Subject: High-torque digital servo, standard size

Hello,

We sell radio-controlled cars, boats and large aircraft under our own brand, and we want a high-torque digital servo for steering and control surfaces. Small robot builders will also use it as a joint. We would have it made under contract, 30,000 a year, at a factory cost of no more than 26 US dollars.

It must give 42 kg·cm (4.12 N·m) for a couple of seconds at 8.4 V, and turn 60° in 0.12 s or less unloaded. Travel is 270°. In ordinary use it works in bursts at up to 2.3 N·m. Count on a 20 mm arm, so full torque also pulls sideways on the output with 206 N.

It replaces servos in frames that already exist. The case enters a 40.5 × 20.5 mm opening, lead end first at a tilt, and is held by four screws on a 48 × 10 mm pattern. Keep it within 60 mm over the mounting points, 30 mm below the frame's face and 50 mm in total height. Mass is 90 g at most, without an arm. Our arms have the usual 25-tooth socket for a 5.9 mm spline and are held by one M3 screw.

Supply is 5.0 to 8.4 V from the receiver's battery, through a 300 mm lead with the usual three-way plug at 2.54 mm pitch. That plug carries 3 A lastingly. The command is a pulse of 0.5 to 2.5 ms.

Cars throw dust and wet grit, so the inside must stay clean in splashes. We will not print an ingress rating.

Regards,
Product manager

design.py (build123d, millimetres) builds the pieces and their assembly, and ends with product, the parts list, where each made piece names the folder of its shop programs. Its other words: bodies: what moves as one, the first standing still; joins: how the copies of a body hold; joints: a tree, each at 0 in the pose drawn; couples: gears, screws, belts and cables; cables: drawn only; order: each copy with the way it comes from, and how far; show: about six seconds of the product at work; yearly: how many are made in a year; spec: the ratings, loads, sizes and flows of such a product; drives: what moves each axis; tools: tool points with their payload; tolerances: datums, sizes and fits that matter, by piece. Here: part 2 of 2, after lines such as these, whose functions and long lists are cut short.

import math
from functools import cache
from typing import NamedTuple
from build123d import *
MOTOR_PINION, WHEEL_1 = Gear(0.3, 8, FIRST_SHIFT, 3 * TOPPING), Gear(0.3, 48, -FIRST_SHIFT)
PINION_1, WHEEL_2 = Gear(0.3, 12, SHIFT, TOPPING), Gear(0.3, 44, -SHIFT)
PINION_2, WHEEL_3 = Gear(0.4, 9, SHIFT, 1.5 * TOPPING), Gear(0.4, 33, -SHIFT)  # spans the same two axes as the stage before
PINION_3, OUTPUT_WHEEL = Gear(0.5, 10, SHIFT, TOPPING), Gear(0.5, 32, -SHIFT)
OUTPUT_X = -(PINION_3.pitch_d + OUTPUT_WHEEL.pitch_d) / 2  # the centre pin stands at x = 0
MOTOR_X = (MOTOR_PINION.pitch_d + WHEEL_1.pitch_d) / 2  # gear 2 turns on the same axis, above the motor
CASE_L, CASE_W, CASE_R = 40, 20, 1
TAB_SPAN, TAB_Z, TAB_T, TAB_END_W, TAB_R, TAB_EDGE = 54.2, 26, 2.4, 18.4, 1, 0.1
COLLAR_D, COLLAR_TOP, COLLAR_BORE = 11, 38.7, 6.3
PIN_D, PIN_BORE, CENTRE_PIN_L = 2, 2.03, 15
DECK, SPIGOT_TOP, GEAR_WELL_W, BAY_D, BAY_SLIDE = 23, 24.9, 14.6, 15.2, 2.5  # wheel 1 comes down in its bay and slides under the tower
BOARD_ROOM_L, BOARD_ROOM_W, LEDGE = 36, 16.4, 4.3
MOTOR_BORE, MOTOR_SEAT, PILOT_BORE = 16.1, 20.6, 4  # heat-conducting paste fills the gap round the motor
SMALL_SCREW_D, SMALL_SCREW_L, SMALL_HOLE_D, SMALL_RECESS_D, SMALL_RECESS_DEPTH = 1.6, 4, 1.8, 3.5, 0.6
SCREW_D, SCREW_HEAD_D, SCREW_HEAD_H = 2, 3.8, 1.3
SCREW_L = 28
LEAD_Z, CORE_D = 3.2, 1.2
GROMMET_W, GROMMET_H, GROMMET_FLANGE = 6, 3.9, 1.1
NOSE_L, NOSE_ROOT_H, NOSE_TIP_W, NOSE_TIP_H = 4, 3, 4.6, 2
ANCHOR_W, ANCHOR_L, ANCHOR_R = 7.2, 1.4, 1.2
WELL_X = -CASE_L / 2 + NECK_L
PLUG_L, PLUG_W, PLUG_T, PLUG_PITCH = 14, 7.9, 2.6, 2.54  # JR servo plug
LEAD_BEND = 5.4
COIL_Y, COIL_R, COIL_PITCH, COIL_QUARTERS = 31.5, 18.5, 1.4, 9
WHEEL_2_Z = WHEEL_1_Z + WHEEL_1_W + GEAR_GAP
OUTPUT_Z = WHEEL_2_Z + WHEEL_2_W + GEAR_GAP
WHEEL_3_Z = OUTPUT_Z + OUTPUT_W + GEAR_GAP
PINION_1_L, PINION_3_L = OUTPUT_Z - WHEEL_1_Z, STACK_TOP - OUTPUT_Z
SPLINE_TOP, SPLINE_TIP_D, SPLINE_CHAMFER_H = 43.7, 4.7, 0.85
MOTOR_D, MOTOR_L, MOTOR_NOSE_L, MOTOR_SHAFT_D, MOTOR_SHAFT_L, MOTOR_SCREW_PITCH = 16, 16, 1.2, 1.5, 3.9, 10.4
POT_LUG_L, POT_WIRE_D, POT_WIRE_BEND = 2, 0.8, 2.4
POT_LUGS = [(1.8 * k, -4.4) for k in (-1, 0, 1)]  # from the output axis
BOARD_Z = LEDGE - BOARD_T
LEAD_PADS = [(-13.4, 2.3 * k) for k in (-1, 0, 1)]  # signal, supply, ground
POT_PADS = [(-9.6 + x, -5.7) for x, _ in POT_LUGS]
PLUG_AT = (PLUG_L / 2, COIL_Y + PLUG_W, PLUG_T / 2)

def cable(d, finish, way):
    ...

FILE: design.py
def lead_core(k, finish):
    """Core k = -1, 0, 1 of the flat lead: from its pad through the grommet, round the coil and into the plug."""
    pad_x, pad_y = LEAD_PADS[k + 1]
    y, z, nose_x = k * CORE_D, (k + 1.5) * CORE_D, -CASE_L / 2 - GROMMET_FLANGE - NOSE_L
    way = [
        ((pad_x, pad_y, BOARD_Z - 0.6 * CORE_D), (-1, -0.6 * k, -0.2)),
        ((WELL_X + ANCHOR_L, y, LEAD_Z), (-1, 0, 0)),
        ((nose_x, y, LEAD_Z), (-1, 0, 0)),
        ((nose_x - LEAD_BEND + y, LEAD_BEND, CORE_D), (0, 1, -0.2)),
        ((nose_x + CORE_D, COIL_Y - COIL_R - y, CORE_D / 2), (1, 0, 0)),
    ]
    for quarter in range(COIL_QUARTERS + 1):
        r, cos, sin = COIL_R - COIL_PITCH * quarter / 4, round(math.cos(quarter * math.pi / 2)), round(math.sin(quarter * math.pi / 2))
        way.append(((r * sin, COIL_Y - r * cos, z), (cos, sin, 0)))
    way.append(((PLUG_AT[0], PLUG_AT[1] + k * PLUG_PITCH, PLUG_AT[2]), (-1, 0, 0)))
    return cable(CORE_D, finish, way)


def sensor_wire(k, finish):
    """It lies folded under the sensor, with slack to solder it while the board is outside the case."""
    (lug_x, lug_y), (pad_x, pad_y), r = POT_LUGS[k], POT_PADS[k], POT_WIRE_BEND
    x, z = OUTPUT_X + lug_x, LEDGE + 3 * r + POT_WIRE_D / 2
    way = [
        ((x, lug_y, z), (0, 1, 0)),
        ((x, r, z), (0, 1, 0)),
        ((x, 2 * r, z - r), (0, 0, -1)),
        ((x, r, z - 2 * r), (0, -1, 0)),
        ((pad_x, pad_y + r, z - 2 * r), (0, -1, 0)),
        ((pad_x, pad_y, LEDGE), (0, 0, -1)),
    ]
    return cable(POT_WIRE_D, finish, way)


def spur_stage(follows, drive, follower, driver, between):
    return {"follows": follows, "drive": drive, "ratio": -driver.teeth / follower.teeth, "between": between}


def shaft(name, x, z):
    return {"name": name, "type": "hinge", "on": "case", "moves": name, "at": [x, 0, z], "axis": [0, 0, 1]}


UP, DOWN = [0, 0, 1], [0, 0, -1]
GEAR_STEEL = {"material": "case-hardening steel 16MnCr5", "finish": "steel"}
MOTOR = "brushless inner-rotor servo motor 16 x 16, 4 poles, Hall sensors, 8.4 V, 25000 rpm, 26 mN m and 8.2 A at stall"
SENSOR = "servo potentiometer 5k linear, 10 mm, endless, 300 degrees electrical"
LOWER_BEARING = {"bought": "open ball bearing 695, 5 x 13 x 4", "material": "bearing steel", "finish": "ground steel"}
SEAL = {"material": "rubber NBR", "finish": "black rubber"}

product = {
    "name": "42 kg cm standard-size brushless digital servo",
    "yearly": 30000,
    "pieces": {
        "Middle case": {"folder": "middle_case", "material": "aluminium 6061-T6", "finish": "#242424 anodised aluminium"},
        "Top case": {"folder": "top_case", "material": "PA6-GF30", "finish": "#2e2d2e plastic"},
        "Bottom cover": {"folder": "bottom_cover", "material": "PA6-GF30", "finish": "#2e2d2e plastic"},
        "Label": {"folder": "label", "material": "PET", "finish": "#7559ec plastic"},
        "Grommet": {"folder": "grommet", "material": "TPE", "finish": "black rubber"},
        "Output gear": {"folder": "output_gear", **GEAR_STEEL, "finish": "nickel"},
        "Third wheel": {"folder": "third_wheel", **GEAR_STEEL},
        "Third pinion": {"folder": "third_pinion", **GEAR_STEEL},
        "Second wheel": {"folder": "second_wheel", **GEAR_STEEL},
        "Second pinion": {"folder": "second_pinion", **GEAR_STEEL},
        "First wheel": {"folder": "first_wheel", **GEAR_STEEL},
        "First pinion": {"folder": "first_pinion", **GEAR_STEEL},
        "Motor pinion": {"folder": "motor_pinion", **GEAR_STEEL},
        "Pin bush": {"folder": "pin_bush", "material": "phosphor bronze", "finish": "bronze"},
        "Deck bush": {"folder": "deck_bush", "material": "phosphor bronze", "finish": "bronze"},
        "Upper bush": {"folder": "upper_bush", "material": "phosphor bronze", "finish": "bronze"},
        "Board pad": {"folder": "board_pad", "material": "foam", "finish": "black rubber"},
        "Control board": {"folder": "control_board", "material": "FR4", "finish": "green plastic"},
        "Centre pin": {"bought": "hardened dowel pin 2 m6 x 15, steel", "material": "hardened steel, 60 HRC", "finish": "ground steel", "grams": 0.37},
        "Lower inner ring": {**LOWER_BEARING, "grams": 0.7},
        "Lower outer ring": {**LOWER_BEARING, "grams": 1.5},
        "Motor stator": {"bought": MOTOR, "material": "steel, nickel plated", "finish": "nickel", "grams": 13,
                         "threads": [{"male": False, "d": SMALL_SCREW_D, "pitch": 0.35, "from": [0, y, 0], "to": [0, y, -3]} for y in (MOTOR_SCREW_PITCH / 2, -MOTOR_SCREW_PITCH / 2)]},
        "Motor end cap": {"bought": MOTOR, "material": "PBT", "finish": "black plastic", "grams": 0.3},
        "Motor rotor": {"bought": MOTOR, "material": "stainless steel", "finish": "steel", "grams": 4},
        "Potentiometer body": {"bought": SENSOR, "material": "PBT", "finish": "black plastic", "grams": 1},
        "Potentiometer shaft": {"bought": SENSOR, "material": "acetal", "finish": "black plastic", "grams": 0.2},
        "Motor screw": {"bought": "ISO7045 M1.6x4"},
        "Sensor screw": {"bought": "ISO7045 M1.6x4"},
        "Case screw": {"bought": "thread-forming pan head screw M2 x 28, cross recess", "material": "steel", "finish": "blackened steel", "grams": 0.7,
                       "threads": [{"male": True, "d": SCREW_D, "pitch": -0.4, "from": [0, 0, 10 - SCREW_L], "to": [0, 0, -SCREW_L]}]},
        "Screw seal": {"bought": "O-ring 2 x 0.5, NBR", **SEAL, "grams": 0.01},
        "Shaft seal": {"bought": "O-ring 6 x 0.6, NBR", **SEAL, "grams": 0.01},
        "Upper seal": {"bought": "O-ring 30 x 0.6, NBR", **SEAL, "grams": 0.03},
        "Lower seal": {"bought": "O-ring cord 0.6 x 85, NBR", **SEAL, "grams": 0.03},
        "Plug": {"bought": "JR servo plug, 3 sockets at 2.54 mm", "material": "PA6", "finish": "black plastic", "grams": 0.5},
    },
    "bodies": {
        "case": ["Middle case-1"],
        "output": ["Output gear-1", "Lower inner ring-1", "Potentiometer shaft-1"],
        "gear 3": ["Third wheel-1", "Third pinion-1"],
        "gear 2": ["Second wheel-1", "Second pinion-1"],
        "gear 1": ["First wheel-1", "First pinion-1"],
        "rotor": ["Motor rotor-1", "Motor pinion-1"],
    },
    "joins": [
        ["First pinion-1", "First wheel-1", "press"],  # each of the three with retaining compound on the flanks
        ["Second pinion-1", "Second wheel-1", "press"],
        ["Third pinion-1", "Third wheel-1", "press"],
        ["Motor pinion-1", "Motor rotor-1", "glue"],  # retaining compound; the flat carries the torque
        ["Deck bush-1", "Middle case-1", "press"],  # the four small bushes are reamed again after pressing, each pair in a jig that locates on its case's bearing seat
        ["Deck bush-2", "Middle case-1", "press"],
        ["Pin bush-1", "Top case-1", "press"],
        ["Pin bush-2", "Top case-1", "press"],
        ["Centre pin-1", "Deck bush-1", "press"],  # m6 in H7: a push fit that pliers undo
        ["Lower outer ring-1", "Middle case-1", "press"],
        ["Upper bush-1", "Top case-1", "press"],
        ["Motor screw-1", "Motor stator-1", "glue"],  # threadlocker
        ["Motor screw-2", "Motor stator-1", "glue"],
        ["Sensor screw-1", "Middle case-1", "glue"],
        ["Control board-1", "Motor stator-1", "solder"],
        ["Label-1", "Top case-1", "glue"],
        ["Board pad-1", "Bottom cover-1", "glue"],  # self-adhesive
    ],
    "joints": [
        {**shaft("output", OUTPUT_X, OUTPUT_Z), "range": [-135, 135]},
        shaft("gear 3", 0, WHEEL_3_Z),
        shaft("gear 2", MOTOR_X, WHEEL_3_Z),
        shaft("gear 1", 0, WHEEL_2_Z),
        shaft("rotor", MOTOR_X, MOTOR_SEAT),
    ],
    "couples": [
        spur_stage("gear 3", "output", PINION_3, OUTPUT_WHEEL, ["Third pinion-1", "Output gear-1"]),
        spur_stage("gear 2", "gear 3", PINION_2, WHEEL_3, ["Second pinion-1", "Third wheel-1"]),
        spur_stage("gear 1", "gear 2", PINION_1, WHEEL_2, ["First pinion-1", "Second wheel-1"]),
        spur_stage("rotor", "gear 1", MOTOR_PINION, WHEEL_1, ["Motor pinion-1", "First wheel-1"]),
    ],
    # Lead and bridge leave the motor 7.7 A: 24.4 mN m x 258.1 = 6.3 N m, or 4.7 N m through greased gears (75%); the marked 4.12 and the upper bush's friction of 0.17 need 68%.
    # 25000 rpm / 258.1 = 0.103 s for 60 degrees. The rated torque is a servo's working torque, for short times: holding it takes 2.1 to 2.8 A
    # and 4.5 to 8 W, where the sealed case sheds about 4 W (1.6 N m without pause); a stall lasts seconds
    "drives": [{"joint": "output", "by": ["Motor stator-1", "Motor rotor-1"], "rated": 2.3, "peak": 4.12, "speed": 581, "brake": False}],
    "tools": [{"on": "Output gear-1", "at": [OUTPUT_X, 0, SPLINE_TOP], "payload_kg": 4.2}],
    # Rails: VBAT, 5.0 to 8.4 V from the receiver's battery through the plug, the red and brown cores (22 AWG) and a 3 milliohm shunt,
    #        clamped by a suppressor diode; up to 1 A running, 7.7 A for the seconds of a stall. 3.3 V, 20 mA, from the board's AP2204K regulator.
    # Motor: three-phase bridge of six 30 V MOSFETs on VBAT, each gate on a push-pull driver; its three phase pins are soldered into the board.
    # Hall sensors: on 3.3 V, into three inputs of the controller; their five pins are soldered into the board.
    # Potentiometer: across 3.3 V, its wiper into the controller's ADC, by three wires.
    # Overload: the shunt's amplifier and a thermistor beside the motor's pins, into the ADC; 3 A, the plug's lasting current, is the limit after 2 s,
    #        and it falls further as the thermistor warms.
    # Command: a pulse of 0.5 to 2.5 ms on the yellow core, into a timer input. There is no brake, fan or stop button.
    # The controller's program, which closes the loop and cuts back the current, is not part of this design
    "cables": [
        lead_core(-1, "#d9b526 plastic"), lead_core(0, "#c0281e plastic"), lead_core(1, "#5a3420 plastic"),
        sensor_wire(0, "red plastic"), sensor_wire(1, "white plastic"), sensor_wire(2, "black plastic"),
    ],
    # Teeth, bores and journals take a lithium-complex grease with MoS2, 0.5 g, as they go in. The lead, with its grommet and plug, and the sensor's wires
    # are soldered to the board on the bench, and the lead is bedded there in silicone; grease, paste and silicone are not listed
    "order": [
        {"put": ["Middle case-1"]},
        {"put": ["Deck bush-1", "Deck bush-2"], "from": UP, "travel": 8},
        {"put": ["Lower inner ring-1", "Lower outer ring-1"], "from": UP, "travel": 10},
        {"group": "gear 1", "steps": [{"put": ["First wheel-1"]}, {"put": ["First pinion-1"], "from": UP, "travel": 5}]},
        {"put": ["@gear 1"], "path": [[-BAY_SLIDE, 0, 0], [0, 0, 8]]},
        {"put": ["Centre pin-1"], "from": UP, "travel": 8},
        {"group": "motor", "steps": [{"put": ["Motor stator-1", "Motor end cap-1", "Motor rotor-1"]}, {"put": ["Motor pinion-1"], "from": UP, "travel": 5}]},
        {"put": ["@motor"], "from": DOWN, "travel": 26},
        {"put": ["Motor screw-1", "Motor screw-2"], "from": UP, "travel": 20},
        {"put": ["Potentiometer body-1", "Potentiometer shaft-1"], "from": DOWN, "travel": 22},
        {"put": ["Sensor screw-1"], "from": DOWN, "travel": 22},
        {"put": ["Control board-1", "Grommet-1", "Plug-1"], "from": DOWN, "travel": 8},
        {"group": "gear 2", "steps": [{"put": ["Second wheel-1"]}, {"put": ["Second pinion-1"], "from": UP, "travel": 7}]},
        {"put": ["@gear 2"], "from": UP, "travel": 13},
        # The sensor's blade shows through the lower bearing; it is turned along the case, and the output gear's dimple with it.
        {"put": ["Output gear-1"], "from": UP, "travel": 19},
        {"group": "gear 3", "steps": [{"put": ["Third wheel-1"]}, {"put": ["Third pinion-1"], "from": DOWN, "travel": 5}]},
        {"put": ["@gear 3"], "from": UP, "travel": 19},
        {"put": ["Upper seal-1"], "from": UP, "travel": 22},
        {"group": "top", "steps": [
            {"put": ["Top case-1"]},
            {"put": ["Pin bush-1", "Pin bush-2"], "from": DOWN, "travel": 15},
            {"put": ["Shaft seal-1"], "from": DOWN, "travel": 16},
            {"put": ["Upper bush-1"], "from": DOWN, "travel": 15},
        ]},
        # The shaft's ring is greased; it rides over the spline's rounded crests and up the journal's lead-in.
        {"put": ["@top"], "from": UP, "travel": 22},
        {"group": "bottom", "steps": [{"put": ["Bottom cover-1"]}, {"put": ["Lower seal-1", "Board pad-1"], "from": UP, "travel": 4}]},
        {"put": ["@bottom"], "from": DOWN, "travel": 6},
        {"put": [f"Screw seal-{n}" for n in range(1, 5)], "from": DOWN, "travel": 4},
        {"put": [f"Case screw-{n}" for n in range(1, 5)], "from": DOWN, "travel": 32},
        {"put": ["Label-1"], "from": UP, "travel": 8},
    ],
    "tolerances": {  # the lapped bores
        name: {"features": [{"at": [0, 0, length / 2], "d": PIN_BORE, "size": [0, 0.02]}]} for name, length in (("First pinion", PINION_1_L), ("Third pinion", PINION_3_L))
    },
    "show": [
        {"move": {"output": 135}, "seconds": 1.2},
        {"move": {"output": -135}, "seconds": 2},
        {"move": {"output": 60}, "seconds": 1.4},
        {"move": {"output": -30}, "seconds": 0.8},
        {"move": {"output": 0}, "seconds": 0.6},
    ],
    "spec": {
        "grams": 85,
        "volts": 8.4,
        "watts": 8.4,  # running free, at 1 A
        "size": [TAB_SPAN, None, SPLINE_TOP],
        "mates": [["Output gear-1", "M3"]],
        "loads": [{"joint": "output", "newton_metres": 4.12},
                  {"on": "Output gear-1", "newtons": 206, "way": [0, 1, 0], "at": [OUTPUT_X, 0, (COLLAR_TOP + SPLINE_TOP) / 2]}],  # a 20 mm arm at stall
    },
}
